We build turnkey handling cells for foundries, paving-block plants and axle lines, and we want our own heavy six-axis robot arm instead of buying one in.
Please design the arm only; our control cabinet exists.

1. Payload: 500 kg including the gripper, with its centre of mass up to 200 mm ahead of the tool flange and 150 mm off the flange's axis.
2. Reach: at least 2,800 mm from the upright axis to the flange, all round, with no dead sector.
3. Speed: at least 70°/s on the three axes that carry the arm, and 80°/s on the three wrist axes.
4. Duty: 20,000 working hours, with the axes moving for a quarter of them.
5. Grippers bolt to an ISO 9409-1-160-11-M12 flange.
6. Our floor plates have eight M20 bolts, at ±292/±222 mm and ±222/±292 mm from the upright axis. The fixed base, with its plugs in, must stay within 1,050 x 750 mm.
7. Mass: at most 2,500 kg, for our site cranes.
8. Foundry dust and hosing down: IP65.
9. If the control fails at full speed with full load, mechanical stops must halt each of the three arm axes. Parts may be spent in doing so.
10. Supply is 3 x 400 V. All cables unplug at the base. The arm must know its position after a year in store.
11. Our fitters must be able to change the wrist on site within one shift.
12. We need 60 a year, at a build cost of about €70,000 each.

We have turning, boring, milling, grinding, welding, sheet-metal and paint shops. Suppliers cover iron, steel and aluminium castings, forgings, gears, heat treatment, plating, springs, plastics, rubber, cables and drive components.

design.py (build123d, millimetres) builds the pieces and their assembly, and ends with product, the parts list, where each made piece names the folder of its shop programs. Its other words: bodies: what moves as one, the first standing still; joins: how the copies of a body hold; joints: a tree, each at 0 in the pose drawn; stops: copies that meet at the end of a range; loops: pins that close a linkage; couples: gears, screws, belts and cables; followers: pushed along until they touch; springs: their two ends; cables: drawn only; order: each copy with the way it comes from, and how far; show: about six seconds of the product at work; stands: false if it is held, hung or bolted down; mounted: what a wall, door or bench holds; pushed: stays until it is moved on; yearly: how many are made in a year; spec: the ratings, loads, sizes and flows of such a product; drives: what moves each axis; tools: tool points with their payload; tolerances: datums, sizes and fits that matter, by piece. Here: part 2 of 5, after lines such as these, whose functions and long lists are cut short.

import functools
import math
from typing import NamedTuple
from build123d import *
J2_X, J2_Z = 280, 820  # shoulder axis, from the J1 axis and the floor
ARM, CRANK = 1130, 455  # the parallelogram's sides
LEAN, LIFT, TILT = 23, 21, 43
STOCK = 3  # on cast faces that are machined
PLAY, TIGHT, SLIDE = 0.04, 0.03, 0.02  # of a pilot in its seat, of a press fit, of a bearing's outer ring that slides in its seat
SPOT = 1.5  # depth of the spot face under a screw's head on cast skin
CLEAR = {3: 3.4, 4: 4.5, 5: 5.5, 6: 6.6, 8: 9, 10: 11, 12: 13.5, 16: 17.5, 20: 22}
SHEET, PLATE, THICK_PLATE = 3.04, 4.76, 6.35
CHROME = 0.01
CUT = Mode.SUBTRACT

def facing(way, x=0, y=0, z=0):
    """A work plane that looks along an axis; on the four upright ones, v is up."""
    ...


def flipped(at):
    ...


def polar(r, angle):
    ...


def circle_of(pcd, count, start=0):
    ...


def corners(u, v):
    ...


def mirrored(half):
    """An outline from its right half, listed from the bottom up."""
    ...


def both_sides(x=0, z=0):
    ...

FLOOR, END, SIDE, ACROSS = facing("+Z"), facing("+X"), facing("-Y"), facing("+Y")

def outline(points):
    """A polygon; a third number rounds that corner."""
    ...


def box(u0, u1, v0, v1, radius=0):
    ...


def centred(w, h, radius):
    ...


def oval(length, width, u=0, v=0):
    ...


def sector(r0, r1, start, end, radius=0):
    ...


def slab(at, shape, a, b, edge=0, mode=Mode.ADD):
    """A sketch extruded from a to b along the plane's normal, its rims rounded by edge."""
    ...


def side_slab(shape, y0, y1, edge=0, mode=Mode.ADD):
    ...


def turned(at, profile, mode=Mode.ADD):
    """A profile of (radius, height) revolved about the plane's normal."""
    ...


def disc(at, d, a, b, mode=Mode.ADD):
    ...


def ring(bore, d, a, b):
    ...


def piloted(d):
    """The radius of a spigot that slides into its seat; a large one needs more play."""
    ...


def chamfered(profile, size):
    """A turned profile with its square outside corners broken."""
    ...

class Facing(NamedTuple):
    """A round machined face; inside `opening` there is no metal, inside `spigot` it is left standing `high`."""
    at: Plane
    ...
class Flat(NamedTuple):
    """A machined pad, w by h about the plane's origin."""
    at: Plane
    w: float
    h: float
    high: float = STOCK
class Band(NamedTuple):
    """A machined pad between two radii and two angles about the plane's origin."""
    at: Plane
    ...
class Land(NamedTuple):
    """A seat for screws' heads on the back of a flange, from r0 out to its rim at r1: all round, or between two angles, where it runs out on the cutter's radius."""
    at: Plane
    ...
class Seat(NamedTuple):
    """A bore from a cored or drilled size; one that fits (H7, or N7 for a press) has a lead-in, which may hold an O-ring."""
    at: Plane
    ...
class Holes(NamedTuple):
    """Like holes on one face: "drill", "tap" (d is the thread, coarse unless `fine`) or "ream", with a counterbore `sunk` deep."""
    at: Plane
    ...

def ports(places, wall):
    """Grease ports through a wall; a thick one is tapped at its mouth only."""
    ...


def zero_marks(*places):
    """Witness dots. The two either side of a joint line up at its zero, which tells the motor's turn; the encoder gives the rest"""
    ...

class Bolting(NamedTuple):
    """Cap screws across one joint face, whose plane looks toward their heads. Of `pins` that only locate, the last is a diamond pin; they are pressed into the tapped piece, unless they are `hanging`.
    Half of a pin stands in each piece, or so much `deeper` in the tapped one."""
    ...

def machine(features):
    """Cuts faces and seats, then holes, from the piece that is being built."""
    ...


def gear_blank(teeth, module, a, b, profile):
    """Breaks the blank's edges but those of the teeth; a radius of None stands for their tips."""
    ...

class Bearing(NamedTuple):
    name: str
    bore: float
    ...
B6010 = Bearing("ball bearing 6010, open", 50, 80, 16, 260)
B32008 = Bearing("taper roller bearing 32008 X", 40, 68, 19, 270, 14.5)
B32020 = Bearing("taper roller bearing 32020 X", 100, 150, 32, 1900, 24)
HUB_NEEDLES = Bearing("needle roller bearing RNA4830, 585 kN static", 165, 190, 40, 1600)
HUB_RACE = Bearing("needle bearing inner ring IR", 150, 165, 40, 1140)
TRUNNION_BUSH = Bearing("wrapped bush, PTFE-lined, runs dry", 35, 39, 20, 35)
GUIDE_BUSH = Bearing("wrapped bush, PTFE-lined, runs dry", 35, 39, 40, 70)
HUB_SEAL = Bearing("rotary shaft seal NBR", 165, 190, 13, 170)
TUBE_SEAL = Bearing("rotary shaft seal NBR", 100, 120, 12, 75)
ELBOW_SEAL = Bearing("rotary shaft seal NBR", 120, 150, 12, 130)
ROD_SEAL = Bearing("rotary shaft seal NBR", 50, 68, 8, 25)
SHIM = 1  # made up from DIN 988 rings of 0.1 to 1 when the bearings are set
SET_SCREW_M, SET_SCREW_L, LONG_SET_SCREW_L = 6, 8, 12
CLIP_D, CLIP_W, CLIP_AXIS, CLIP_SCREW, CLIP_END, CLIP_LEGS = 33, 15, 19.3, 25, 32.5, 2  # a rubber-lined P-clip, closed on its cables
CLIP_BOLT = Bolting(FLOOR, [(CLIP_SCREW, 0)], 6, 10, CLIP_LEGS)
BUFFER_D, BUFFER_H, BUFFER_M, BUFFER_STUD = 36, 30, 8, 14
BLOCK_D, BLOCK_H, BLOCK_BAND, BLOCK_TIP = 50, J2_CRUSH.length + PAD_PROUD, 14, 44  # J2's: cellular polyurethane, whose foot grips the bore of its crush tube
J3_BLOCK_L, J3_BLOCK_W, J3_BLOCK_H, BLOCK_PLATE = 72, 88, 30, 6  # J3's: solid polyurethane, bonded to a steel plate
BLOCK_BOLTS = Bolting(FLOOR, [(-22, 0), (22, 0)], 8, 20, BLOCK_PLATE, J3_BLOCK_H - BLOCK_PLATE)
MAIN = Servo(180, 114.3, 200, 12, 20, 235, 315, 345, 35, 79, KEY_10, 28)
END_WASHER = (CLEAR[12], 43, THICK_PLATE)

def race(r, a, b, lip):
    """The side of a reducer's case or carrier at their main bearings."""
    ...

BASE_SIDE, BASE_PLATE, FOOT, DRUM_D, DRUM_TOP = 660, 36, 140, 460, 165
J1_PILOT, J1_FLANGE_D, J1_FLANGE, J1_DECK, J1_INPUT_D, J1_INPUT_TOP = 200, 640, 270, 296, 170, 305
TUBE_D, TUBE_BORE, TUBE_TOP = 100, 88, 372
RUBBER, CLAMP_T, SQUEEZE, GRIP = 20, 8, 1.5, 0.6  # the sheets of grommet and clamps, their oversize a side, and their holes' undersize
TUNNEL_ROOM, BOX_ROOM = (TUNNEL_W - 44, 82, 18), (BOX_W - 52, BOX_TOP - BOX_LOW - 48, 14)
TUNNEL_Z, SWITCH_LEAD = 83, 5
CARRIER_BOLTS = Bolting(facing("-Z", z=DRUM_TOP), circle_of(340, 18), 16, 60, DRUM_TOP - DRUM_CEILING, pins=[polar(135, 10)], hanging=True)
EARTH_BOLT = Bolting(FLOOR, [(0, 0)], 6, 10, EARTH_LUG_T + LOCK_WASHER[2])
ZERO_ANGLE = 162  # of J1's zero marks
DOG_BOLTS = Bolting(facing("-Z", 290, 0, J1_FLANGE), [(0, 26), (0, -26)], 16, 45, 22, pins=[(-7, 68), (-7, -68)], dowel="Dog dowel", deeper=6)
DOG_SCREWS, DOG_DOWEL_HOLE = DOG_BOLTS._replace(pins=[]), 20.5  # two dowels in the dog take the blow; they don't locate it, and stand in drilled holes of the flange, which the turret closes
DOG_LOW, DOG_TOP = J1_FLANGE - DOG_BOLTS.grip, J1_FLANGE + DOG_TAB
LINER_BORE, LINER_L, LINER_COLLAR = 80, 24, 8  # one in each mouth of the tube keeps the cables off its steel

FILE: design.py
TUBE_LINER = chamfered([(LINER_BORE / 2, -LINER_L), (TUBE_BORE / 2 + PLAY, -LINER_L), (TUBE_BORE / 2 + PLAY, 0), (TUBE_D / 2, 0), (TUBE_D / 2, LINER_COLLAR),
                        (LINER_BORE / 2 + 7, LINER_COLLAR), (LINER_BORE / 2 + 2, LINER_COLLAR - 3), (LINER_BORE / 2, 0)], 1)


def make_tube_liner():
    with BuildPart() as liner:
        turned(FLOOR, TUBE_LINER)
    return liner.part


MAIN_CABLE, SMALL_CABLE, ENCODER_CABLE, EARTH_CABLE, BUNDLE_R = 16, 11, 7, 5, 11
RISER_LANES = {"J1": ((345, 30), (290, 30)), "J2": ((195, 30), (235, 30)), "J3": ((30, 30), (330, 10))}  # power, encoder: angle from +y in the tunnel, radius
BUNDLE_LANE, CLAMP_TURN = (110, 20), -90  # the cables to the wrist motors, round the lower arm's earth lead; the lanes' turn at the turret's clamp
BUNDLE_LANES = {axis: ((120 * k, BUNDLE_R), (120 * k + 60, BUNDLE_R)) for k, axis in enumerate(("J4", "J5", "J6"))}
BUNDLE_D = 2 * BUNDLE_R + SMALL_CABLE
# The harness leaves the sealed box by a press seal: six screws squeeze the rubber between two plates, out against the tunnel and in on each cable
BULKHEAD, BULKHEAD_SPREAD, BULKHEAD_LEFT, BULKHEAD_GAP = (-228, 0, TUNNEL_Z - 2), 2.2, 0.9 * RUBBER, 2
BULKHEAD_BOLTS = Bolting(facing("-Z", z=BULKHEAD_LEFT / 2), [*corners(84, 18), (-8, 14), (33, -12)], 6, 30, BULKHEAD_LEFT + THICK_PLATE)


def bulkhead_spot(*lanes):
    return BULKHEAD_SPREAD * sum(polar(r, angle)[0] for angle, r in lanes), sum(polar(r, angle)[1] for angle, r in lanes)


BULKHEAD_HOLES = [*[(bulkhead_spot(lane), d) for pair in RISER_LANES.values() for lane, d in zip(pair, (MAIN_CABLE, ENCODER_CABLE))],
                  *[(bulkhead_spot(BUNDLE_LANE, lane), d) for pair in BUNDLE_LANES.values() for lane, d in zip(pair, (SMALL_CABLE, ENCODER_CABLE))], (bulkhead_spot(BUNDLE_LANE), EARTH_CABLE)]


def bulkhead_sheet(thick, grown, cable_play, screw_d):
    """The tunnel's section, grown all round, with a hole for each cable and screw."""
    w, h, radius = TUNNEL_ROOM
    slab(facing("+Z", y=TUNNEL_Z - BULKHEAD[2]), centred(w + 2 * grown, h + 2 * grown, radius + grown), 0, thick)
    for spot, d in (*[(spot, d + cable_play) for spot, d in BULKHEAD_HOLES], *[((u, -v), screw_d) for u, v in BULKHEAD_BOLTS.points if screw_d]):
        disc(facing("+Z", *spot), d, 0, thick, CUT)


def make_bulkhead():
    with BuildPart() as bulkhead:
        bulkhead_sheet(RUBBER, SQUEEZE, -GRIP, BULKHEAD_BOLTS.m - GRIP)
    return bulkhead.part


def make_bulkhead_plate():
    with BuildPart() as plate:
        bulkhead_sheet(THICK_PLATE, -BULKHEAD_GAP, 2, CLEAR[BULKHEAD_BOLTS.m])
    return plate.part


NUT_PLATE_HOLES = BULKHEAD_BOLTS._replace(at=flipped(FLOOR)).taps(THICK_PLATE)


def make_nut_plate():
    with BuildPart() as plate:
        bulkhead_sheet(THICK_PLATE, -BULKHEAD_GAP, 2, 0)
        machine(NUT_PLATE_HOLES)
    return plate.part


def make_harness_clamp():
    """It is slit with a knife to take the cables"""
    lanes = [(lane, d) for pair in RISER_LANES.values() for lane, d in zip(pair, (MAIN_CABLE, ENCODER_CABLE))] + [(BUNDLE_LANE, BUNDLE_D)]
    with BuildPart() as clamp:
        disc(FLOOR, TUBE_BORE + SQUEEZE, 0, CLAMP_T)
        for (angle, r), d in lanes:
            disc(facing("+Z", *polar(r, angle + CLAMP_TURN)), d - GRIP, 0, CLAMP_T, CUT)
    return clamp.part


DECK_D, DECK_TOP = 676, 322
DECK_ANGLES = [*range(-30, 31, 10), 80, *range(100, 231, 10), *range(250, 281, 10)]
DECK_BOLTS = Bolting(FLOOR.offset(J1_DECK), [polar(306, a) for a in DECK_ANGLES], 12, 45, DECK_TOP - J1_DECK - SPOT, SPOT, [polar(270, 200)])
# Where the turret's wall overhangs the rim, its screws come from below, through the reducer's flange into the wall's foot
WALL_BOLTS = Bolting(facing("-Z", z=J1_DECK), [polar(276, side * a) for side in (1, -1) for a in range(38, 71, 8)], 12, 50, J1_DECK - J1_FLANGE)
YOKE_Z = 337  # the pad under the balancer's yoke. Two screws pass through flange and deck into the heel of its strut, which lifts with 100 kN
HEEL_BOLTS = Bolting(facing("-Z", z=YOKE_Z), [(-146, -232), (-114, -240)], 16, 100, YOKE_Z - J1_FLANGE)
CENTRE_GEAR_BOLTS = Bolting(FLOOR.offset(J1_INPUT_TOP), circle_of(140, 8), 8, 30, 16)
J1_INLET = facing("+Y", 0, 225, 186)  # J1's grease goes in, and is drained, at the reducer's foot
J1_CASE_HOLES = [*DECK_BOLTS.taps(J1_DECK - J1_FLANGE), *WALL_BOLTS.clearance(), *HEEL_BOLTS.clearance(J1_DECK - J1_FLANGE, YOKE_Z - J1_DECK),
                 *DOG_SCREWS.taps(J1_DECK - J1_FLANGE), Holes(DOG_BOLTS.at, DOG_BOLTS.pins, DOG_DOWEL_HOLE, J1_DECK - J1_FLANGE, through=True), *ports([J1_INLET], 25)]


def make_j1_reducer_case():
    with BuildPart() as part:
        turned(FLOOR, [(200.1, 172), (225, 172), (225, 236), (233, 238), (233, J1_FLANGE), (piloted(J1_FLANGE_D), J1_FLANGE), (piloted(J1_FLANGE_D), J1_DECK - 1), (J1_FLANGE_D / 2 - 1, J1_DECK),
                       (200.1, J1_DECK), *race(200, 200, 262, True)[::-1]])
        machine(J1_CASE_HOLES)
    return part.part


def make_j1_reducer_carrier():
    with BuildPart() as part:
        turned(FLOOR, [(55, DRUM_TOP - 6), (piloted(J1_PILOT), DRUM_TOP - 6), (piloted(J1_PILOT), DRUM_TOP), (200, DRUM_TOP), *race(200, 200, 262, False), (200, J1_DECK - 2),
                       (J1_INPUT_D / 2 + 0.1, J1_DECK - 2), *race(J1_INPUT_D / 2, 230, 270, True)[:0:-1], (55, 229.9)])
        machine(CARRIER_BOLTS.taps())
    return part.part


def make_j1_reducer_input():
    with BuildPart() as part:
        turned(FLOOR, [(55, 230), *race(J1_INPUT_D / 2, 230, 270, False)[1:], (J1_INPUT_D / 2, J1_DECK), ((J1_INPUT_D - PLAY) / 2, J1_DECK), ((J1_INPUT_D - PLAY) / 2, J1_INPUT_TOP), (55, J1_INPUT_TOP)])
        machine(CENTRE_GEAR_BOLTS.taps())
    return part.part


J1_MODULE, J1_PINION_Z, J1_WHEEL_Z, J1_REDUCTION = 3, 23, 109, 38
J1_MOTOR_XY = polar(J1_MODULE * (J1_PINION_Z + J1_WHEEL_Z) / 2, 251)
J1_MOTOR_Z, J1_TEETH, DOME_ROOM, DOME_TOP = 531, (301, 331), 345, 365
CENTRE_GEAR = gear_blank(J1_WHEEL_Z, J1_MODULE, *J1_TEETH, [
    (55, J1_INPUT_TOP), (J1_INPUT_D / 2, J1_INPUT_TOP), (J1_INPUT_D / 2, J1_TEETH[0]), (None, J1_TEETH[0]), (None, J1_TEETH[1]),
    (148, J1_TEETH[1]), (148, J1_INPUT_TOP + CENTRE_GEAR_BOLTS.grip), (55, J1_INPUT_TOP + CENTRE_GEAR_BOLTS.grip)])
J1_PINION_TOP, J1_PINION_SOCKET = J1_MOTOR_Z - 14, J1_MOTOR_Z - MAIN.reach  # the end washer holds it by the step under its socket
J1_PINION = gear_blank(J1_PINION_Z, J1_MODULE, J1_TEETH[0] - 1, J1_TEETH[1] + 1, [
    (22, J1_TEETH[0] - 1), (None, J1_TEETH[0] - 1), (None, J1_TEETH[1] + 1), (28.5, J1_TEETH[1] + 1), (28.5, DOME_ROOM),
    (B6010.bore / 2, DOME_ROOM), (B6010.bore / 2, DOME_ROOM + B6010.width + 2), (24.5, DOME_ROOM + B6010.width + 4), (24.5, J1_PINION_TOP), (MAIN.shaft / 2, J1_PINION_TOP),
    (MAIN.shaft / 2, J1_PINION_SOCKET), (22, J1_PINION_SOCKET)])


J1_SET_SCREW = Holes(facing("-X", -24.5, 0, J1_MOTOR_Z - 30), [(0, 0)], SET_SCREW_M, 8, "tap", True)


def make_centre_gear():
    with BuildPart() as gear:
        turned(FLOOR, CENTRE_GEAR.hub())
        machine(CENTRE_GEAR_BOLTS.clearance())
        CENTRE_GEAR.add_teeth()
    return gear.part


def make_end_washer():
    with BuildPart() as washer:
        turned(FLOOR, ring(*END_WASHER[:2], 0, END_WASHER[2]))
    return washer.part


def make_j1_pinion():
    with BuildPart() as gear:
        turned(FLOOR, J1_PINION.hub())
        MAIN.key.in_hub(MAIN.shaft, J1_PINION_SOCKET, J1_PINION_TOP)
        machine([J1_SET_SCREW])
        J1_PINION.add_teeth()
    return gear.part


# The stand turns with the turret. It holds the tube seal in, and its two rubber clamps end the length in which the harness twists
STAND_BOLTS = Bolting(FLOOR.offset(DOME_TOP), circle_of(140, 4, 45), 6, 16, 7)
STAND_SPIGOT, CLAMP_Z = 2.5, 424
STAND_TOP = CLAMP_Z + 2 * CLAMP_T + 2
CLAMP_STAND = chamfered([(TUBE_D / 2 + 3, DOME_TOP - STAND_SPIGOT), (piloted(TUBE_SEAL.d), DOME_TOP - STAND_SPIGOT), (piloted(TUBE_SEAL.d), DOME_TOP), (77, DOME_TOP), (77, DOME_TOP + STAND_BOLTS.grip),
                         (58, DOME_TOP + STAND_BOLTS.grip), (58, STAND_TOP), (TUBE_BORE / 2, STAND_TOP), (TUBE_BORE / 2, CLAMP_Z), (LINER_BORE / 2 + 1, CLAMP_Z),
                         (LINER_BORE / 2 + 1, CLAMP_Z - 4), (TUBE_D / 2 + 3, CLAMP_Z - 16)], 1)
# An angle on the stand keeps the clamps in, and its P-clip anchors the wrist harness where its loop to the lower arm begins
BRACKET_FOOT, BRACKET_H, BRACKET_T, BRACKET_Y = 30, 50, 5, (-20, 44)
BUNDLE_X, BUNDLE_Y = polar(BUNDLE_LANE[1], BUNDLE_LANE[0] + CLAMP_TURN)
BRACKET_X = BUNDLE_X + CLIP_AXIS
STAND_CLIP = Plane(origin=(BRACKET_X, BUNDLE_Y, STAND_TOP + 36), x_dir=(0, 1, 0), z_dir=(-1, 0, 0))
BRACKET_BOLTS = Bolting(FLOOR.offset(STAND_TOP), [polar(51, a) for a in (-12, 12)], 5, 12, BRACKET_T)
STAND_HOLES = [*STAND_BOLTS.clearance(), *BRACKET_BOLTS.taps()]
BRACKET_HOLES = [*BRACKET_BOLTS.clearance(), *CLIP_BOLT.on(STAND_CLIP).taps(BRACKET_T)]


def make_clamp_stand():
    with BuildPart() as stand:
        turned(FLOOR, CLAMP_STAND)
        machine(STAND_HOLES)
    return stand.part


def make_clip_bracket():
    with BuildPart() as bracket:
        side_slab(box(BRACKET_X, BRACKET_X + BRACKET_FOOT, STAND_TOP, STAND_TOP + BRACKET_T), *BRACKET_Y)
        side_slab(box(BRACKET_X, BRACKET_X + BRACKET_T, STAND_TOP, STAND_TOP + BRACKET_H), *BRACKET_Y)
        machine(BRACKET_HOLES)
    return bracket.part


# ================================================================ Turret and shoulder drives; across the shoulder all places are measured from the middle
OUTPUT_Y, CHEEK_IN, CASE_Y, PLATE_Y, MOTOR_Y, CHEEK_OUT = 150, 175, 256, 281, 308, 310
CASE_D, CASE_SPIGOT, OUTPUT_PILOT = 316, 300, 160
PLATE_D, RING_D, CHEEK_REAR, WAIST_R, WAIST_TOP, FLARE_TOP, FLARE_FRONT, TURRET_WALL = 368, 500, 76, 290, 432, 690, 452, 28
CABLE_HOLE, CABLE_HOLE_D, STOP_LUG = (179, 565), 92, 283
LIFTING_EYE, LIFTING_EYE_D = (43, 956), 34
CHEEKS = both_sides(J2_X, J2_Z)
J1_MOTOR = facing("+Z", *J1_MOTOR_XY, J1_MOTOR_Z)
RING_BOLTS = Bolting(FLOOR.offset(CASE_Y), circle_of(342, 32), 12, 60, 41 - SPOT, SPOT)
OUTPUT_BOLTS = Bolting(FLOOR.offset(OUTPUT_Y), [polar(108, 120 * k + 15 * i - 37.5) for k in range(3) for i in range(6)], 16, 110, 80, 38, [polar(108, 60)])
MAIN_MOTOR_BOLTS = MAIN.bolting(40)
YOKE_PAD = (198, 322, 91, 175)  # radii and angles of the pad under the balancer's yoke, which stiffens the deck
YOKE_BOLTS = Bolting(FLOOR.offset(YOKE_Z), [(-280, 44), (-248, 44), (-146, 162), (-112, 184), (-24, 297)], 16, 55, 28 - SPOT, SPOT, [(-80, 226), (-260, 96)])
RIM_WALL, RIM_WALL_TOP = (284, 322, 205, 242), 408
DOG_GAP = 12  # half the angle of the rim's gap for the dog's tab
DECK_LEVELS = {YOKE_Z: YOKE_PAD[2:], RIM_WALL_TOP: RIM_WALL[2:]}  # between these angles the deck's screws lie in deep counterbores
DECK_LANDS = [Land(FLOOR.offset(DECK_TOP - SPOT), 296, DECK_D / 2, angles, 55) for angles in ((-30, 30), (80, 80), (250, 250))]  # under overhangs their seats are cut from the rim
EAR_R, J2_RANGE, OVERRUN = 225, (-55, 80), 1  # the balancer's pin on the lower arm; J2 from upright, and the way on to its buffers
# J2's stops: a horn on the arm's hub meets a soft block on a fin under it, then the steel tube round that block, which holds the drive's peak torque.
# From full speed the tube folds, and stops arm, load and motor short of the springs' solid length; tube and block are then renewed
HORN_ANGLES, HORN_TIP, HORN_R, HORN_Y, FIN_R, FIN_WEB = (192, 23), 244, 210, 30, 166, 32  # the horns' faces, rear and front, from the arm's +x; the blocks' middles
FIN_L, FIN_W = 88, 72  # a block's seat
J2_BUFFERS = [Plane(Pos(J2_X, 0, J2_Z) * Rot(0, end + way * OVERRUN - angle, 0) * facing(look, HORN_R, HORN_Y, -way * BLOCK_H).location)
              for end, angle, way, look in zip(J2_RANGE, HORN_ANGLES, (-1, 1), ("-Z", "+Z"))]
# Each end of the wall turns inward as a buttress that stands on deck and dome, and the wall's foot is filleted
BUTTRESS, BUTTRESS_T, FOOT_FILLET = [(128, DECK_TOP - 4), (254, DECK_TOP - 4), (254, WAIST_TOP), (281, 660), (160, DOME_TOP + 30, 60), (128, DOME_TOP - 6)], 44, 24
CRANK_DIP, STRIKER = 25, facing("+Z", -628, -50, -42)  # the crank's lowest, where a pad under its near cheek, clear of the link rod, meets a buffer on the deck
CRANK_BUFFER = Plane(Pos(J2_X, 0, J2_Z) * Rot(0, -CRANK_DIP, 0) * STRIKER.offset(-BUFFER_H).location)
STOP_HOLES = [polar(230, a) for a in range(-15, 136, 15)]  # for the adjustable stops
TURRET_UNDERSIDE = facing("-Z", z=J1_DECK)
PINION_SEAT = facing("-Z", *J1_MOTOR_XY, DOME_ROOM)
DOME_PORT, PEDESTAL_PORT = facing("+Z", -130, 30, DOME_TOP - 2), facing("-X", J1_MOTOR_XY[0] - 72, J1_MOTOR_XY[1], 420)  # J1's grease outlet, and its vent above the open bearing


def deck_holes():
    levels = [*DECK_LEVELS.items(), *[(DECK_TOP - SPOT, land.angles) for land in DECK_LANDS]]
    level = lambda angle: next((z for z, (start, end) in levels if start <= angle <= end), DECK_TOP)
    sets = [DECK_BOLTS._replace(points=[p for p, a in zip(DECK_BOLTS.points, DECK_ANGLES) if level(a) == z], sunk=z - DECK_TOP + SPOT) for z in (DECK_TOP, DECK_TOP - SPOT, *DECK_LEVELS)]
    return [*DECK_LANDS, *sets[0].clearance(), *[bolts.clearance()[0] for bolts in sets[1:]]]


TURRET_CUTS = [
    Facing(TURRET_UNDERSIDE, J1_FLANGE_D - 2 * STOCK, opening=470),
    Seat(facing("-Z", z=J1_FLANGE + 2), J1_FLANGE_D, J1_DECK - J1_FLANGE - 2, J1_FLANGE_D - 2 * STOCK),
    Seat(PINION_SEAT, B6010.d + SLIDE, 42, 72),
    Facing(FLOOR.offset(DOME_TOP), 156, opening=TUBE_D + 6),
    Seat(FLOOR.offset(DOME_TOP), TUBE_SEAL.d, TUBE_SEAL.width + STAND_SPIGOT + 0.5, TUBE_D + 6),
    Flat(J1_MOTOR, 200, 200), MAIN.seat(J1_MOTOR, 8, 106),
    Band(YOKE_BOLTS.at, YOKE_PAD[0] - 4, YOKE_PAD[1] + 4, YOKE_PAD[2] - 0.5, YOKE_PAD[3] + 0.5),
    *[cut for at in CHEEKS for cut in (Facing(at.offset(CASE_Y), PLATE_D + 3, opening=CASE_D - 2 * STOCK), Seat(at.offset(CASE_Y), CASE_D, CASE_Y - CHEEK_IN, CASE_D - 2 * STOCK))],
    *deck_holes(), *WALL_BOLTS.taps(), *HEEL_BOLTS.clearance(YOKE_Z - J1_DECK), *MAIN_MOTOR_BOLTS.on(J1_MOTOR).taps(), *YOKE_BOLTS.taps(YOKE_Z - J1_DECK), *STAND_BOLTS.taps(),
    *[holes for at in CHEEKS for holes in RING_BOLTS.on(at).taps()],
    Holes(CHEEKS[0].offset(CHEEK_OUT), STOP_HOLES, 16, 30, "tap", True), *ports([DOME_PORT], DOME_TOP - 2 - DOME_ROOM), *ports([PEDESTAL_PORT], 20),
    *[Holes(at, [(0, 0)], BUFFER_M, BUFFER_STUD + 3, "tap") for at in (CRANK_BUFFER, *J2_BUFFERS)],
    *zero_marks(Plane(origin=(*polar(DECK_D / 2, ZERO_ANGLE), 286), z_dir=polar(1, ZERO_ANGLE)), facing("+X", J2_X + 188, CHEEK_IN + 10, J2_Z)),
]

def flare(inset, rear):
    """The turret's wall: round at the waist, square under the shoulder, and thicker in front, where it bears J2's stops."""
    r, front, side = WAIST_R - inset, FLARE_FRONT - 2.2 * inset, CHEEK_OUT - 4 - inset
    start = math.degrees(math.acos(rear / r))

    def level(z, points, bulges):
        ends = [Vector(*p, z) for p in points]
        return Wire([Edge.make_three_point_arc(a, Vector(*m, z), b) if m else Edge.make_line(a, b) for a, b, m in zip(ends, ends[1:] + ends[:1], bulges)])

    turn = [-start, -46, -30, 30, 46, start]
    waist = lambda z: level(z, [polar(r, a) for a in turn], [polar(r, (a + b) / 2) for a, b in zip(turn, turn[1:])] + [None])
    round_off = 45 - inset
    knee = round_off * (1 - math.sqrt(0.5))
    top = level(FLARE_TOP + inset / 10, [(rear, -side), (front - round_off, -side), (front, round_off - side), (front, side - round_off), (front - round_off, side), (rear, side)],
                [None, (front - knee, knee - side), None, (front - knee, side - knee), None, None])
    return Solid.make_loft([waist(DECK_TOP - 6 - inset / 10), waist(WAIST_TOP), top], ruled=True)


def splayed(a, b, left, right):
    """The section of a wall's foot with a fillet on each side, which runs out just under the deck and just inside the wall."""
    sunk, low, high = 0.3, DECK_TOP - 4, DECK_TOP + FOOT_FILLET
    flank = lambda x, way, r: [(x + way * (r - sunk - polar(r, turn)[1]), DECK_TOP + r - sunk - polar(r, turn)[0]) for turn in (5, 45, 85)]
    with BuildSketch(mode=Mode.PRIVATE) as sketch:
        with BuildLine():
            up, down = flank(a, -1, left), flank(b, 1, right)
            ThreePointArc(*up)
            Polyline(up[-1], (up[-1][0], high), (down[-1][0], high), down[-1])
            ThreePointArc(*down)
            Polyline(down[0], (down[0][0], low), (up[0][0], low), up[0])
        make_face()
    return sketch.sketch.face()


@functools.cache
def turret_casting():
    ring_r, plate_r = RING_D / 2, PLATE_D / 2
    on_ring = lambda r, a: (J2_X + polar(r, a)[0], J2_Z + polar(r, a)[1])
    with BuildPart() as turret:
        add(flare(0, CHEEK_REAR))
        add(flare(TURRET_WALL, CHEEK_REAR - 10), mode=CUT)
        slab(END, box(5 - CHEEK_IN, CHEEK_IN - 5, 590, 800, 50), 200, 600, mode=CUT)  # the links swing through here
        with BuildPart(mode=Mode.PRIVATE) as recess:
            side_slab(outline([(96, 478, 28), (190, 492, 40), (262, 600, 14), (96, 690, 22)]), -400, 400)
            add(flare(7, CHEEK_REAR - 5), mode=CUT)
        add(recess.part, mode=CUT)
        with BuildPart(mode=Mode.PRIVATE) as rim:
            turned(CHEEKS[0], [(0, CHEEK_OUT - 30), (ring_r, CHEEK_OUT - 30, 5), (ring_r, CHEEK_OUT, 5), (0, CHEEK_OUT)])
            side_slab(outline([(CHEEK_REAR, 1200), (CHEEK_REAR, J2_Z - 20), (J2_X, J2_Z), on_ring(200, -36), on_ring(300, -28), (700, 1200)]), -400, 400, mode=Mode.INTERSECT)
        add(rim.part)
        side_slab(outline([on_ring(235, -15), (J2_X + STOP_LUG, J2_Z - 36, 12), (J2_X + STOP_LUG, J2_Z + 36, 12), on_ring(235, 15)]), -CHEEK_OUT, 30 - CHEEK_OUT)
        side_slab(outline([(8, 870, 10), (120, 830), (170, 950), (84, 940, 12), (76, 1000, 32), (6, 1000, 36)]), CHEEK_OUT - 28, CHEEK_OUT - 2, edge=4)  # lifting lug
        for side, at in zip((-1, 1), CHEEKS):
            side_slab(outline([(CHEEK_REAR, FLARE_TOP), (FLARE_FRONT - 45, FLARE_TOP), (J2_X, J2_Z), (CHEEK_REAR, J2_Z)]), side * (CHEEK_OUT - 4 - TURRET_WALL), side * (CHEEK_OUT - 4))
            turned(at, [(0, CHEEK_IN), (185, CHEEK_IN), (188, CHEEK_IN + 3), (188, CASE_Y - 12), (203, CASE_Y - 2), (203, CHEEK_OUT), (0, CHEEK_OUT)])
            turned(at, [(0, 100), (CASE_D / 2 - STOCK, 100), (CASE_D / 2 - STOCK, CASE_Y + STOCK), (plate_r + 8, CASE_Y + STOCK), (plate_r + 8, 330), (0, 330)], CUT)
        disc(facing("+Y", LIFTING_EYE[0], 0, LIFTING_EYE[1]), LIFTING_EYE_D, 200, 400, CUT)
        disc(facing("+Y", CABLE_HOLE[0], 0, CABLE_HOLE[1]), CABLE_HOLE_D, -400, 400, CUT)
        with BuildPart(mode=Mode.PRIVATE) as foot:
            revolve(SIDE * splayed(WAIST_R - TURRET_WALL, 400, FOOT_FILLET, FOOT_FILLET), Axis.Z)
            for side in (-1, 1):
                side_slab(splayed(0, CHEEK_REAR + BUTTRESS_T, FOOT_FILLET, FOOT_FILLET), side * (BUTTRESS[0][0] + 4), side * 350)
            revolve(SIDE * splayed(100, WAIST_R, FOOT_FILLET, 6), Axis.Z, mode=Mode.INTERSECT)
            side_slab(splayed(CHEEK_REAR, 400, FOOT_FILLET, FOOT_FILLET), -400, 400, mode=Mode.INTERSECT)
        add(foot.part)
        for side in (-1, 1):
            slab(END, outline([(side * y, *rest) for y, *rest in BUTTRESS]), CHEEK_REAR, CHEEK_REAR + BUTTRESS_T)
        seat = lambda k, r: tuple(J2_BUFFERS[k].from_local_coords((r - HORN_R, 0)))[::2]
        heel = HORN_R + FIN_L / 2 + 6
        slab(J2_BUFFERS[1], centred(2 * FIN_L, FIN_W + 16, 0), 0, 90, mode=CUT)
        side_slab(outline([(*seat(0, FIN_R - 4), 4), (*seat(0, heel), 8), (300, 520), seat(1, heel - 6), (*seat(1, FIN_R - 4), 4)]), HORN_Y - FIN_W / 2, HORN_Y + FIN_W / 2)
        side_slab(outline([(*seat(0, heel - 10),), (150, DECK_TOP - 6), (WAIST_R - 12, DECK_TOP - 6), (WAIST_R - 12, WAIST_TOP), (350, 570)]), HORN_Y - FIN_WEB / 2, HORN_Y + FIN_WEB / 2)
        turned(FLOOR, [(0, J1_DECK - STOCK), (J1_FLANGE_D / 2 - STOCK, J1_DECK - STOCK), (J1_FLANGE_D / 2 - STOCK, J1_FLANGE + 2), (DECK_D / 2 - 2, J1_FLANGE + 2), (DECK_D / 2, J1_FLANGE + 4), (DECK_D / 2, 299), (DECK_D / 2 - 3, 302), (328, 303),
                       (325.5, DECK_TOP - 3), (322, DECK_TOP), (190, DECK_TOP, 8), (188, DOME_TOP - 2, 14), (78, DOME_TOP - 2), (75, DOME_TOP + STOCK), (0, DOME_TOP + STOCK)])
        for r, top in ((J1_FLANGE_D / 2 - 5, DOG_TOP + 4), (DECK_D / 2 - 9, DECK_TOP)):
            slab(FLOOR, sector(r, DECK_D, -DOG_GAP, DOG_GAP), J1_FLANGE, top, mode=CUT)
        pedestal = facing("+Z", *J1_MOTOR_XY)
        turned(pedestal, [(0, DECK_TOP - 6), (80, DECK_TOP - 6), (80, DECK_TOP), (72, DECK_TOP + 8, 8), (72, 446, 20), (89, 492), (0, 492)])
        slab(pedestal, centred(MAIN.side + 4, MAIN.side + 4, 18), 488, J1_MOTOR_Z + STOCK)
        slab(FLOOR, sector(*YOKE_PAD, 20), DECK_TOP - 6, YOKE_Z + STOCK)
        slab(FLOOR, sector(*RIM_WALL, 8), DECK_TOP - 6, RIM_WALL_TOP)
        rear, front = (tuple(CRANK_BUFFER.from_local_coords((u, 0)))[::2] for u in (-24, 24))
        side_slab(outline([(rear[0], DECK_TOP - 6), (front[0], DECK_TOP - 6), (*front, 4), (*rear, 4)]), STRIKER.origin.Y - 25, STRIKER.origin.Y + 25)
        turned(FLOOR, [(0, 280), (238, 280), (235, J1_DECK + 3), (177, J1_DECK + 3), (173, J1_DECK + 7), (172, DOME_ROOM - 5), (167, DOME_ROOM), (TUBE_D / 2 + 3, DOME_ROOM), (TUBE_D / 2 + 3, 400), (0, 400)], CUT)
        turned(pedestal, [(0, 290), (47, 290), (46, DOME_ROOM), (36, DOME_ROOM), (36, 368), (53, 392, 10), (53, 560), (0, 560)], CUT)
    return turret.part


def make_turret():
    with BuildPart() as turret:
        add(turret_casting())
        machine(TURRET_CUTS)
    return turret.part


def make_shoulder_reducer_case():
    with BuildPart() as part:
        turned(FLOOR, [(135.1, 160), (CASE_D / 2 - 1, 160), (piloted(CASE_D), 161), (piloted(CASE_D), CASE_Y), (PLATE_D / 2, CASE_Y), (PLATE_D / 2, PLATE_Y), (piloted(CASE_SPIGOT), PLATE_Y),
                       (piloted(CASE_SPIGOT), PLATE_Y + 4), (135.1, PLATE_Y + 4), *race(135, 185, 245, True)[::-1]])
        machine(RING_BOLTS.clearance(PLATE_Y - CASE_Y))
    return part.part


def make_shoulder_reducer_carrier():
    top = OUTPUT_Y + OUTPUT_BOLTS.grip + OUTPUT_BOLTS.sunk
    with BuildPart() as part:
        turned(FLOOR, [(0, OUTPUT_Y - 7), (piloted(OUTPUT_PILOT), OUTPUT_Y - 7), (piloted(OUTPUT_PILOT), OUTPUT_Y), (135, OUTPUT_Y), *race(135, 185, 245, False), (135, top), (30.1, top), (30.1, 179.9), (0, 179.9)])
        machine(OUTPUT_BOLTS.clearance())
    return part.part


INPUT_SET_SCREW = Holes(facing("-X", -30, 0, MOTOR_Y - 28), [(0, 0)], SET_SCREW_M, 13, "tap", True)


def make_shoulder_reducer_input():
    with BuildPart() as part:
        disc(FLOOR, 60, 180, MOTOR_Y - 16)
        disc(FLOOR, MAIN.shaft, MOTOR_Y - MAIN.reach, MOTOR_Y, CUT)
        MAIN.key.in_hub(MAIN.shaft, MOTOR_Y - MAIN.reach, MOTOR_Y)
        machine([INPUT_SET_SCREW])
    return part.part


PLATE_RIM, PLATE_HUB = CASE_Y + RING_BOLTS.flange, PLATE_Y + 5
PLATE_PORTS = [facing("+Z", 0, 126, MOTOR_Y), facing("+Z", -46, -118, PLATE_RIM + 4)]  # grease vent and inlet
MOTOR_PLATE_CUTS = [
    Facing(facing("-Z", z=PLATE_Y), PLATE_D + 4, opening=CASE_SPIGOT - 2 * STOCK), Seat(facing("-Z", z=PLATE_Y), CASE_SPIGOT, 5, CASE_SPIGOT - 2 * STOCK),
    Facing(FLOOR.offset(MOTOR_Y), 300, opening=MAIN.pilot - 2 * STOCK), MAIN.seat(FLOOR.offset(MOTOR_Y), MOTOR_Y - PLATE_HUB, MAIN.pilot - 2 * STOCK),
    *RING_BOLTS.clearance(PLATE_RIM - PLATE_Y, PLATE_Y - CASE_Y), *MAIN_MOTOR_BOLTS.on(FLOOR.offset(MOTOR_Y)).taps(MOTOR_Y - PLATE_HUB),
    *[holes for at in PLATE_PORTS for holes in ports([at], at.origin.Z - PLATE_HUB)],
]


@functools.cache
def motor_plate_casting():
    bore, spigot = MAIN.pilot / 2 - STOCK, CASE_SPIGOT / 2 - STOCK
    with BuildPart() as plate:
        turned(FLOOR, [(bore, PLATE_HUB), (spigot, PLATE_HUB), (spigot, PLATE_Y - STOCK), (PLATE_D / 2, PLATE_Y - STOCK), (PLATE_D / 2 - 1, PLATE_RIM, 2),
                       (156, PLATE_RIM), (152, PLATE_RIM + 4, 4), (bore, PLATE_RIM + 4)])
        slab(FLOOR, outline(mirrored([(94, -94, 18), (94, 94, 18), (46, 94, 20), (14, 146, 14)])), PLATE_RIM, MOTOR_Y + STOCK)
        disc(FLOOR, 2 * bore, PLATE_HUB, MOTOR_Y + STOCK, CUT)
    return plate.part


def make_motor_plate():
    with BuildPart() as plate:
        add(motor_plate_casting())
        machine(MOTOR_PLATE_CUTS)
    return plate.part


# ================================================================ Pivots: a pin in two taper roller bearings, which the caps' sleeves preload through shims
# Grease goes in between the bearings, and the seals' lips point outward to let the spent grease by
class Pivot(NamedTuple):
    """Half widths of the eye's shoulder, of the eye, and of the fork inside and outside."""
    bearing: Bearing
    seal: Bearing
    shoulder: float
    eye: float
    inside: float
    outside: float
    cap: float
    thick: float
    bolts: Bolting

    @property
    def land(self):
        return self.bearing.d - 0.28 * (self.bearing.d - self.bearing.bore)

    def eye_cuts(self, d, x=0, z=0):
        return [cut for at in both_sides(x, z) for cut in (Facing(at.offset(self.eye), d, opening=self.land), Seat(at.offset(self.eye), self.bearing.d - TIGHT, self.eye - self.shoulder, self.land))]

    def fork_cuts(self, x=0, z=0):
        cored = self.seal.bore - 2 * STOCK
        return [cut for at in both_sides(x, z) for cut in (Facing(at.offset(self.outside), self.cap + 14, opening=cored), Seat(at.offset(self.outside), self.seal.bore, self.outside - self.inside, cored),
                                                           *self.bolts.on(at).taps())]

    def fork_bosses(self, x=0, z=0):
        for at in both_sides(x, z):
            disc(at, self.cap + 8, self.inside, self.outside + STOCK)
            disc(at, self.seal.bore - 2 * STOCK, 0, self.outside + STOCK, CUT)


ELBOW = Pivot(B32020, ELBOW_SEAL, 28, 75, 80, 120, 176, 18, Bolting(FLOOR.offset(120), [polar(74, a + turn) for a in (-60, -30, 0, 75) for turn in (105, 285)][:8], 8, 25, 9, 9))
LINK = Pivot(B32008, ROD_SEAL, 7, 36, 39, 64, 116, 12, Bolting(FLOOR.offset(64), circle_of(98, 6, 30), 6, 16, 5, 7))
ELBOW_PIN_END, ELBOW_PIN_NECK, LINK_PIN_END = 128, 94, 66


def cap_profile(p, inside):
    sleeve, start = piloted(p.seal.bore), p.shoulder + p.bearing.width + SHIM
    return chamfered([(p.bearing.bore / 2, start), (sleeve, start), (sleeve, p.outside), (p.cap / 2, p.outside), (p.cap / 2, p.outside + p.thick), *inside], 1)


ELBOW_CAP = cap_profile(ELBOW, [(ELBOW_PIN_NECK / 2 + 1, ELBOW.outside + ELBOW.thick), (ELBOW_PIN_NECK / 2 + 1, ELBOW_PIN_END + 0.1), (B32020.bore / 2, ELBOW_PIN_END + 0.1)])
LINK_CAP = cap_profile(LINK, [(0, LINK.outside + LINK.thick), (0, LINK_PIN_END + 0.1), (B32008.bore / 2, LINK_PIN_END + 0.1)])
ELBOW_PIN = chamfered([(0, -ELBOW.outside - ELBOW.thick), (ELBOW_PIN_NECK / 2, -ELBOW.outside - ELBOW.thick), (ELBOW_PIN_NECK / 2, -ELBOW_PIN_END), (B32020.bore / 2 - 0.01, -ELBOW_PIN_END),
                       (B32020.bore / 2 - 0.01, ELBOW_PIN_END), (ELBOW_PIN_NECK / 2, ELBOW_PIN_END), (ELBOW_PIN_NECK / 2, ELBOW.outside + ELBOW.thick), (0, ELBOW.outside + ELBOW.thick)], 1)
LINK_PIN = chamfered(ring(0, B32008.bore - 0.02, -LINK_PIN_END, LINK_PIN_END), 1)


def make_elbow_cap():
    with BuildPart() as cap:
        turned(FLOOR, ELBOW_CAP)
        machine(ELBOW.bolts.clearance())
    return cap.part


def make_link_cap():
    with BuildPart() as cap:
        turned(FLOOR, LINK_CAP)
        machine(LINK.bolts.clearance())
    return cap.part


def make_elbow_pin():
    with BuildPart() as pin:
        turned(FLOOR, ELBOW_PIN)
    return pin.part


def make_link_pin():
    with BuildPart() as pin:
        turned(FLOOR, LINK_PIN)
    return pin.part


# ================================================================ Lower arm: the shoulder at the origin, z toward the elbow
HUB_D, HUB_ROOM, HUB_FLANGE, HUB_GAP, ARM_WALL = 320, 272, 38, 5, 26
# The link rod's pull, 110 kN at most, passes from crank to arm through a needle bearing, which leaves them free along the axis
HUB_BEARING_Y, HUB_POCKET, HUB_FLOOR = 19, 62, 70
# The wrist harness enters under the hub through a rubber block, which a plate squeezes onto it; inside, a P-clip holds it, and the earth lead ends on a bare seat
HARNESS_Y, INLET_ANGLE, INLET_D, INLET_SIZE = 94, 226, 42, (84, 48, 8)
INLET = Plane(Rot(0, 90 - INLET_ANGLE, 0) * facing("+Z", 0, HARNESS_Y, HUB_D / 2 + 3).location)
INLET_BOLTS = Bolting(FLOOR, [(-31, 0), (31, 0)], 6, 35, BULKHEAD_LEFT + PLATE)
ARM_CLIP, ARM_EARTH = facing("-Y", 58, 98, 275), facing("-Y", 20, 98, 275).rotated((0, -90, 0))
HEAD_D, EAR_Y, EAR_BORE, EAR_FILLET = 196, (98, 166), 50, 2
ARM_EDGES = {  # each side of the box as (offset, z, radius of the bend)
    "rear": [(-96, 50), (-38, 190, 200), (-35, 345, 70), (-4, 396, 62), (-38, 452, 70), (-37, 636, 70), (-5, 688, 62), (-40, 745, 70), (-38, 1010, 200), (-66, 1110)],
    "front": [(124, 50), (152, 160, 200), (140, 290, 400), (135, 935, 300), (82, 1110)],
    "near": [(12, 50), (12, 420, 200), (-70, 700, 300), (-70, 1110)],
    "far": [(143, 50), (143, 440, 300), (70, 930, 300), (70, 1110)],
}
ARM_CORNER = 24
HATCH, HATCH_SIZE = facing("-X", -43, 44, 558), (104, 128, 10)
HAND_HOLE, HAND_HOLE_SIZE = facing("-Y", 50, 6, 275), (140, 100)
FRONT_HATCH, FRONT_HATCH_SIZE = facing("+X", 140, 4, 802), (92, 212, 10)
BUFFER_PAD = facing("-X", -44, 0, 855)
ARM_EXIT, ARM_EXIT_D = facing("+Y", 48, 55, 880), 72  # the wrist harness leaves by the far wall
HATCH_BOLTS = Bolting(FLOOR, corners(41, 53), 6, 16, PLATE)
HAND_HOLE_BOLTS = Bolting(FLOOR, [(59, 0), (-59, 0)], 5, 12, SHEET)
FRONT_HATCH_BOLTS = Bolting(FLOOR, corners(36, 94), 5, 12, SHEET)
ARM_PORTS = [facing("+X", y=HUB_BEARING_Y - 5).rotated((0, 20, 0)).offset(HUB_D / 2), facing("+X", HEAD_D / 2, 0, ARM)]  # grease for the hub's bearing and the elbow's
EAR = facing("+Y", -EAR_R, EAR_Y[1])
# J3's stops: a lug on the front horn reaches over the crank's hub with a block on each side, which a horn of the crank meets before the link rod can touch the weight or the arm
J3_RANGE, J3_BLOCK_ANGLES, J3_BLOCK_R, J3_BLOCK_Y = (-67, 63), (18, 54), 200, -56  # forearm up, then down; the blocks' faces from the arm's +x; their middles
J3_BUFFERS = [Plane(Rot(0, -angle, 0) * facing(look, J3_BLOCK_R, J3_BLOCK_Y, -way * J3_BLOCK_H).location) for angle, way, look in zip(J3_BLOCK_ANGLES, (-1, 1), ("-Z", "+Z"))]


def hub_cuts(at):
    return [Facing(at.offset(OUTPUT_Y), 284, opening=OUTPUT_PILOT - 2 * STOCK), Seat(at.offset(OUTPUT_Y), OUTPUT_PILOT, 9, OUTPUT_PILOT - 2 * STOCK), *OUTPUT_BOLTS.on(at).taps(HUB_FLANGE)]


def hub(at, inner):
    """A shoulder hub from its inner face out to the reducer."""
    turned(at, [(0, inner), (HUB_D / 2, inner, 6), (HUB_D / 2, OUTPUT_Y - 3, 8), (141, OUTPUT_Y - 3), (139, OUTPUT_Y + STOCK), (0, OUTPUT_Y + STOCK)])


def hub_room(at, floor, mode=CUT):
    turned(at, [(0, floor), (HUB_ROOM / 2, floor, 12), (HUB_ROOM / 2, OUTPUT_Y - HUB_FLANGE, 12),
                (OUTPUT_PILOT / 2 - STOCK, OUTPUT_Y - HUB_FLANGE), (OUTPUT_PILOT / 2 - STOCK, OUTPUT_Y + 10), (0, OUTPUT_Y + 10)], mode)


HUB_CORED = HUB_NEEDLES.d - 10
ARM_CUTS = [
    *hub_cuts(ACROSS), Facing(EAR, 86), Seat(EAR, EAR_BORE, EAR_Y[1] - EAR_Y[0], EAR_BORE - 2 * STOCK, lead=EAR_FILLET),
    Facing(SIDE.offset(HUB_GAP), 226, opening=HUB_CORED), Seat(SIDE.offset(HUB_GAP), HUB_NEEDLES.d - TIGHT, HUB_GAP + HUB_BEARING_Y + HUB_NEEDLES.width, HUB_CORED),
    *ELBOW.eye_cuts(HEAD_D + 4, z=ARM),
    Flat(HAND_HOLE, HAND_HOLE_SIZE[0] + 14, HAND_HOLE_SIZE[1] + 14), Flat(HATCH, HATCH_SIZE[0] + 12, HATCH_SIZE[1] + 12), Facing(BUFFER_PAD, 50),
    *HAND_HOLE_BOLTS.on(HAND_HOLE).taps(), *HATCH_BOLTS.on(HATCH).taps(), Holes(BUFFER_PAD, [(0, 0)], BUFFER_M, BUFFER_STUD + 3, "tap"),
    Flat(FRONT_HATCH, FRONT_HATCH_SIZE[0] + 12, FRONT_HATCH_SIZE[1] + 12), *FRONT_HATCH_BOLTS.on(FRONT_HATCH).taps(),
    *INLET_BOLTS.on(INLET).taps(), *CLIP_BOLT.on(ARM_CLIP).taps(), Facing(ARM_EARTH, 26), *EARTH_BOLT.on(ARM_EARTH).taps(), *[holes for at in J3_BUFFERS for holes in BLOCK_BOLTS.on(at).taps()],
    *ports(ARM_PORTS[:1], (HUB_D - HUB_CORED) / 2), *ports(ARM_PORTS[1:], (HEAD_D - ELBOW.land) / 2 + 1), *zero_marks(*[facing("+X", HUB_D / 2, y) for y in (12, OUTPUT_Y - 16)]),
]


def arm_body(wall):
    """The arm's box, or with a wall the room inside it."""
    def between(low, high, at):
        inset = lambda name, way: [(p[0] + way * wall, *p[1:]) for p in ARM_EDGES[name]]
        return Solid.extrude(at.offset(-200) * outline(inset(low, 1) + inset(high, -1)[::-1]), at.z_dir * 400)

    with BuildPart(mode=Mode.PRIVATE) as body:
        add(between("rear", "front", SIDE))
        add(between("near", "far", END), mode=Mode.INTERSECT)
        if wall:
            slab(FLOOR, centred(500, 500, 0), 88, ARM - HEAD_D / 2 - 2, mode=Mode.INTERSECT)
        fillet(body.edges().filter_by(lambda edge: edge.bounding_box().size.Z > 0.01), ARM_CORNER - 0.6 * wall)
    return body.part


@functools.cache
def lower_arm_casting():
    head = facing("+Y", z=ARM)
    with BuildPart() as cores:
        hub_room(ACROSS, HUB_FLOOR, Mode.ADD)
        disc(head, ELBOW.land, -100, 100)
        disc(EAR, EAR_BORE - 2 * STOCK, -80, 10)
        slab(HATCH, centred(60, 84, 14), -50, 10)
        slab(HAND_HOLE, oval(96, 66), -50, 10)
        slab(FRONT_HATCH, centred(52, 150, 20), -50, 10)
        disc(ARM_EXIT, ARM_EXIT_D, -35, 65)
        disc(INLET, INLET_D, -60, 10)
    with BuildPart() as arm:
        hub(ACROSS, 0)
        turned(ACROSS, [(0, -HUB_GAP - STOCK), (109, -HUB_GAP - STOCK), (111, 1), (0, 1)])
        side_slab(outline([(-120, -85), (-EAR_R - 42, -36, 32), (-EAR_R - 42, 36, 32), (-120, 85)]), EAR_Y[0], OUTPUT_Y - 9, edge=5)
        disc(EAR, 80, -32, STOCK)
        disc(head, HEAD_D, -ELBOW.eye - STOCK, ELBOW.eye + STOCK)
        slab(HATCH, centred(*[size + 4 for size in HATCH_SIZE]), -20, STOCK)
        slab(HAND_HOLE, oval(HAND_HOLE_SIZE[0] + 6, HAND_HOLE_SIZE[1] + 6), -18, STOCK)
        slab(FRONT_HATCH, centred(*[size + 4 for size in FRONT_HATCH_SIZE]), -18, STOCK)
        disc(BUFFER_PAD, 44, -16, STOCK)
        slab(INLET, centred(*INLET_SIZE), -16, 0)
        for angle, way, root in zip(HORN_ANGLES, (-1, 1), ([polar(150, 128)], [(120, 196), polar(150, 70)])):
            side_slab(outline([polar(140, angle), (*polar(HORN_TIP, angle), 4), (*polar(HORN_TIP - 6, angle + way * 12), 40), *root]), HORN_Y - FIN_W / 2 + 4, HORN_Y + FIN_W / 2)
        lug = [(*tuple(J3_BUFFERS[k].from_local_coords((end * J3_BLOCK_L / 2, 0)))[::2], 4) for k, end in ((0, -1), (0, 1), (1, 1), (1, -1))]
        side_slab(outline(lug), J3_BLOCK_Y - J3_BLOCK_W / 2, HORN_Y)
        add(arm_body(0))
        add([arm_body(ARM_WALL), *cores.solids()], mode=CUT)
        slab(ARM_CLIP, box(-14, CLIP_END + 4, -12, 12, 6), -24, 0)
        disc(ARM_EARTH, 20, -24, STOCK)
        disc(ACROSS, HUB_NEEDLES.d + 44, 10, HUB_FLOOR)
        disc(ACROSS, HUB_CORED, -HUB_GAP - STOCK, HUB_POCKET, CUT)
    return arm.part


def make_lower_arm():
    with BuildPart() as arm:
        add(lower_arm_casting())
        machine(ARM_CUTS)
    return arm.part


def make_grommet():
    with BuildPart() as grommet:
        turned(FLOOR, ring(BUNDLE_D, ARM_EXIT_D + 2 * SQUEEZE, 0, RUBBER))
    return grommet.part


def make_inlet_block():
    with BuildPart() as block:
        slab(FLOOR, centred(*INLET_SIZE), 0, RUBBER)
        disc(FLOOR, BUNDLE_D - GRIP, 0, RUBBER, CUT)
        machine(INLET_BOLTS.clearance(RUBBER))
    return block.part


def make_inlet_plate():
    with BuildPart() as plate:
        slab(FLOOR, centred(*INLET_SIZE), 0, PLATE)
        disc(FLOOR, BUNDLE_D + 5, 0, PLATE, CUT)
        machine(INLET_BOLTS.clearance(PLATE))
    return plate.part


def make_hatch_cover():
    with BuildPart() as cover:
        slab(FLOOR, centred(*HATCH_SIZE), 0, PLATE)
        machine(HATCH_BOLTS.clearance())
    return cover.part


def make_front_cover():
    with BuildPart() as cover:
        slab(FLOOR, centred(*FRONT_HATCH_SIZE), 0, SHEET)
        machine(FRONT_HATCH_BOLTS.clearance())
    return cover.part


def make_oval_cover():
    with BuildPart() as cover:
        slab(FLOOR, oval(*HAND_HOLE_SIZE), 0, SHEET)
        machine(HAND_HOLE_BOLTS.clearance())
    return cover.part


# ================================================================ Crank, counterweight and link rod; the crank runs along -x from the shoulder
WEIGHT_X, CRANK_FLANGE, SLOT_HALF = -845, 33, 39
CRANK_TAIL = [(-CRANK - 20, -72, 60), (-596, -38, 200), (-718, -28, 30), (-745, -76, 30), (WEIGHT_X + 20, -108), (WEIGHT_X + 20, 86), (-590, 112, 260), (-CRANK + 10, 70, 60)]
WEIGHT_BOLTS = Bolting(facing("+X", WEIGHT_X), [(y, z) for y in (-84, 84) for z in (68, 18, -32, -82)], 20, 65, CRANK_FLANGE - SPOT, pins=[(-30, -85), (30, -85)])
WEIGHT_SEATS = [Flat(facing("+X", WEIGHT_X + WEIGHT_BOLTS.grip, side * 87, -10), 42, 224, SPOT) for side in (-1, 1)]  # for the screws' heads
CRANK_HORNS = [angle + LEAN - LIFT + end + way * OVERRUN for angle, end, way in zip(J3_BLOCK_ANGLES, J3_RANGE, (-1, 1))]  # their faces, from the crank's +x
CRANK_HORN_TIP = 230  # it passes through the opening in the turret's front wall
SPIGOT_END, SPIGOT_BORE, SEAL_LAND = HUB_BEARING_Y + HUB_RACE.width, 116, -8
CRANK_CUTS = [
    *hub_cuts(SIDE), Facing(ACROSS.offset(SPIGOT_END), 170, opening=SPIGOT_BORE), *zero_marks(facing("+X", HUB_D / 2, -22)),
    Facing(ACROSS.offset(HUB_BEARING_Y), 184, spigot=HUB_RACE.bore + TIGHT, high=HUB_RACE.width),
    Facing(ACROSS.offset(SEAL_LAND), 184, spigot=2 * piloted(HUB_SEAL.bore), high=HUB_BEARING_Y - SEAL_LAND),
    *LINK.fork_cuts(-CRANK), Flat(facing("-X", WEIGHT_X, 0, -10), 224, 224), *WEIGHT_SEATS, *WEIGHT_BOLTS.clearance(),
]


@functools.cache
def crank_casting():
    inner = 2 * HUB_GAP
    with BuildPart() as crank:
        hub(SIDE, inner)
        land, spigot = HUB_SEAL.bore / 2 + STOCK, HUB_RACE.bore / 2 + STOCK
        turned(ACROSS, [(0, -inner - 1), (land + 2, -inner - 1), (land, HUB_BEARING_Y + STOCK), (spigot + 1, HUB_BEARING_Y + STOCK), (spigot, SPIGOT_END + STOCK), (0, SPIGOT_END + STOCK)])
        side_slab(outline([(-20, -152), *CRANK_TAIL, (-20, 152)]), 2 - LINK.outside, -LINK.inside - 1, edge=5)
        side_slab(outline([(-318, -88, 12), *CRANK_TAIL, (-318, 10, 30)]), LINK.inside + 1, LINK.outside - 2, edge=5)
        side_slab(outline([(-20, -146), (-384, -76, 12), (-384, -18, 12), (-290, 84, 60), (-20, 146)]), -LINK.inside - 8, -inner - 2, edge=5)
        side_slab(outline([(-326, -80, 10), (-380, -72, 10), (-380, -22, 10), (-326, 2, 10)]), -20, LINK.inside + 8)
        slab(END, outline(mirrored([(106, -115, 16), (106, 94, 16), (SLOT_HALF, 94), (SLOT_HALF, -54, 14)])), WEIGHT_X - STOCK, WEIGHT_X + CRANK_FLANGE)
        slab(STRIKER, centred(56, 36, 8), 0, 20)
        for angle, way in zip(CRANK_HORNS, (-1, 1)):
            horn = [polar(150, angle), (*polar(CRANK_HORN_TIP, angle), 4), (*polar(CRANK_HORN_TIP - 4, angle + way * 7), 16), polar(150, angle + way * 34)]
            side_slab(outline(horn), J3_BLOCK_Y - J3_BLOCK_W / 2, J3_BLOCK_Y + J3_BLOCK_W / 2)
        LINK.fork_bosses(-CRANK)
        hub_room(SIDE, inner + 28)
        disc(ACROSS, SPIGOT_BORE, -inner - 28, SPIGOT_END + STOCK, CUT)
    return crank.part


def make_crank():
    with BuildPart() as crank:
        add(crank_casting())
        machine(CRANK_CUTS)
    return crank.part


WEIGHT_OUTLINE = [(WEIGHT_X - 8, 86, 24), (-1268, 122, 40), (-1262, -164, 34), (-1202, -166, 40), (-1070, -114, 90), (WEIGHT_X - 8, -118, 24)]
# It is cored from below, to ribs of 56 under a shell of 38: two narrow pockets on each side, and a wide one under the link rod's slot
WEIGHT_WALL, WEIGHT_CORE = 56, 24
WEIGHT_HALF = SLOT_HALF + 3 * WEIGHT_WALL + 2 * WEIGHT_CORE
WEIGHT_POCKETS = [side * (SLOT_HALF + k * (WEIGHT_WALL + WEIGHT_CORE)) for side in (-1, 1) for k in (1, 2)]  # their outer faces
WEIGHT_POCKET = [(-888, -200), (-888, 50, 14), (-1229, 80, 14), (-1223, -200)]
WEIGHT_HOLLOW = [(-888, -200), (-888, -73, 14), (-1229, 66, 14), (-1223, -200)]
WEIGHT_EYES = [facing("+Z", -1066, y, 112) for y in (-148, 148)]  # bosses for lifting eyes
WEIGHT_CUTS = [Flat(facing("+X", WEIGHT_X, 0, -12), 250, 214), *WEIGHT_BOLTS.taps(), *[Holes(at, [(0, 0)], 16, 32, "tap") for at in WEIGHT_EYES]]


@functools.cache
def counterweight_casting():
    with BuildPart() as weight:
        side_slab(outline(WEIGHT_OUTLINE), -WEIGHT_HALF, WEIGHT_HALF, edge=20)
        slab(END, box(-116, 116, -112, 86, 14), WEIGHT_X - 40, WEIGHT_X + STOCK)
        side_slab(outline([(WEIGHT_X + 10, -54), (-1240, 112), (-1240, 200), (WEIGHT_X + 10, 200)]), -SLOT_HALF, SLOT_HALF, edge=4, mode=CUT)  # the link rod swings through here
        for y in WEIGHT_POCKETS:
            side_slab(outline(WEIGHT_POCKET), y, y - math.copysign(WEIGHT_CORE, y), edge=8, mode=CUT)
        side_slab(outline(WEIGHT_HOLLOW), -SLOT_HALF, SLOT_HALF, edge=8, mode=CUT)
        for at in WEIGHT_EYES:
            turned(at, [(0, -14), (29, -14), (27, 0, 2), (0, 0)])
    return weight.part


def make_counterweight():
    with BuildPart() as weight:
        add(counterweight_casting())
        machine(WEIGHT_CUTS)
    return weight.part


ROD_EYE, ROD_BOW, ROD_DEPTH, ROD_KNEES, ROD_BOSS = 112, 123, 104, (250, 862), (-82, 965)
ROD_HALF = 27
ROD_PORTS = [facing("-Z").offset(ROD_EYE / 2 + 1.5), facing("+Z", z=ARM).offset(ROD_EYE / 2 + 1.5)]  # grease
ROD_CUTS = [*LINK.eye_cuts(ROD_EYE + 8), *LINK.eye_cuts(ROD_EYE + 8, z=ARM), Holes(facing("-Y", ROD_BOSS[0], -ROD_HALF - 4, ROD_BOSS[1]), [(0, 0)], 12, 24, "tap"), *ports(ROD_PORTS, 28)]

@functools.cache
def link_rod_casting(cored=True):
    rear, front, (low, high) = -ROD_BOW - ROD_DEPTH / 2, ROD_DEPTH / 2 - ROD_BOW, ROD_KNEES
    with BuildPart() as rod:
        extrude(SIDE * outline([(45, 21), (front, low + 12, 120), (front, high - 12, 120), (45, ARM - 21), (-45, ARM + 20), (rear, high + 12, 150), (rear, low - 12, 150), (-45, -20)]),
                amount=ROD_HALF, both=True, taper=2)
        fillet([edge for face in rod.faces().filter_by(Plane.XZ) for edge in face.edges() if 30 < edge.center().Z < ARM - 30], 7)
        for z in (0, ARM):
            turned(facing("+Y", z=z), [(0, -LINK.eye - STOCK), (ROD_EYE / 2, -LINK.eye - STOCK), (ROD_EYE / 2 + 1.5, 0), (ROD_EYE / 2, LINK.eye + STOCK), (0, LINK.eye + STOCK)])
            if cored:
                disc(facing("+Y", z=z), LINK.land, -50, 50, CUT)
        turned(facing("-Y", ROD_BOSS[0], 0, ROD_BOSS[1]), [(0, 20), (21, 20), (19, ROD_HALF + 4, 2), (0, ROD_HALF + 4)])  # for a lifting eye
    return rod.part


def make_link_rod():
    with BuildPart() as rod:
        add(link_rod_casting())
        machine(ROD_CUTS)
    return rod.part


# ================================================================ Spring balancer: its trunnions at the origin, z toward the pin on the lower arm
TRUNNION_X, BALANCER_Y, TRUNNION_BOSS, YOKE_IN, YOKE_OUT = -330, 232, 130, 133, 157
TRUNNION_HEAD, TRUNNION_HEAD_T, CAN_PLAY = 64, 6, 0.3  # the pins' ends locate the can between them
CAN_D, CAN_REAR, CAN_FRONT, CAN_WALL = 232, -155, 320, 11
SPRING_STEP = 6  # each spring stands on a step of the piston and of the can, and the next steps centre it
# The springs have ground ends, and are shot-peened and preset for their 330 to 880 MPa between upright and full reach
# They are drawn as the tubes that they fill; the middle one is wound left-handed, so that their coils can't catch
SPRINGS = {name: (wire, d, coils, k * SPRING_STEP) for k, (name, wire, d, coils) in enumerate([  # nested: 8.8 kN with the arm upright, 22 kN at full reach
    ("Outer spring", 19, 202, 7.5), ("Middle spring", 15, 158, 9.5), ("Inner spring", 12, 122, 12.5)])}
SPRING_FREE, SPRING_SEAT = 580, 296
EYE_BORE, EYE_WIDTH, EYE_RIM, EYE_D, EYE_BALL, EYE_M, EYE_PITCH, EYE_SHANK, EYE_THREAD = 25, 20, 17, 64, 35.5, 24, 2, 94, 53  # male rod end M24 x 2, ISO 12240-4 series E
EYE_NECK, JAM_NUT, BALANCER_ROD_L = 58, 12, 439
BALANCER_ROD_D = GUIDE_BUSH.bore - PLAY - 2 * CHROME  # f7 once it is chromed
EAR_XZ = (J2_X - polar(EAR_R, LEAN)[0], J2_Z - polar(EAR_R, LEAN)[1])
EYE_AT = math.dist(EAR_XZ, (TRUNNION_X, J2_Z))
BALANCER_DIP = math.degrees(math.atan2(J2_Z - EAR_XZ[1], EAR_XZ[0] - TRUNNION_X))
PISTON_AT = EYE_AT - EYE_NECK - BALANCER_ROD_L
PISTON_DISH, PISTON_BACK, PISTON_WEB = 26, 40, 16
SPRING_L = SPRING_SEAT - PISTON_AT + PISTON_DISH
TRUNNIONS = both_sides()
# The lid cages the springs: off the robot the piston rests on it, and with the arm upright it is 3 clear
LID_D, LID_T, LID_VENT = CAN_D + 10, 12.7, 18
LID_BOLTS = Bolting(facing("-Z", z=CAN_REAR), circle_of(CAN_D - 6, 8, 22.5), 6, 25, LID_T)
PISTON_BUSH_D, PISTON_BUSH_L, PISTON_FLANGE = 26, PISTON_WEB + 0.2, 6  # on it the rod turns freely in the piston, by a key through the lid's vent
PISTON_BOLT = Bolting(facing("-Z"), [(0, 0)], 16, 60, PISTON_BUSH_L + PISTON_FLANGE)
YOKE_AXIS = both_sides(TRUNNION_X, J2_Z)
YOKE_FACES = [at.offset(YOKE_OUT + side * BALANCER_Y) for side, at in zip((-1, 1), YOKE_AXIS)]
TRUNNION_BOLTS = Bolting(FLOOR.offset(YOKE_OUT - TRUNNION_HEAD_T), circle_of(50, 3, 90), 6, 16, TRUNNION_HEAD_T)
YOKE_RECESSES = [Seat(at, TRUNNION_HEAD + 1, TRUNNION_HEAD_T, fit=False) for at in YOKE_FACES]
YOKE_BORES = [Seat(at.offset(-TRUNNION_HEAD_T), TRUNNION_BUSH.bore, YOKE_OUT - YOKE_IN - TRUNNION_HEAD_T) for at in YOKE_FACES]
YOKE_SOLE = facing("-Z", -162, 172, YOKE_Z)
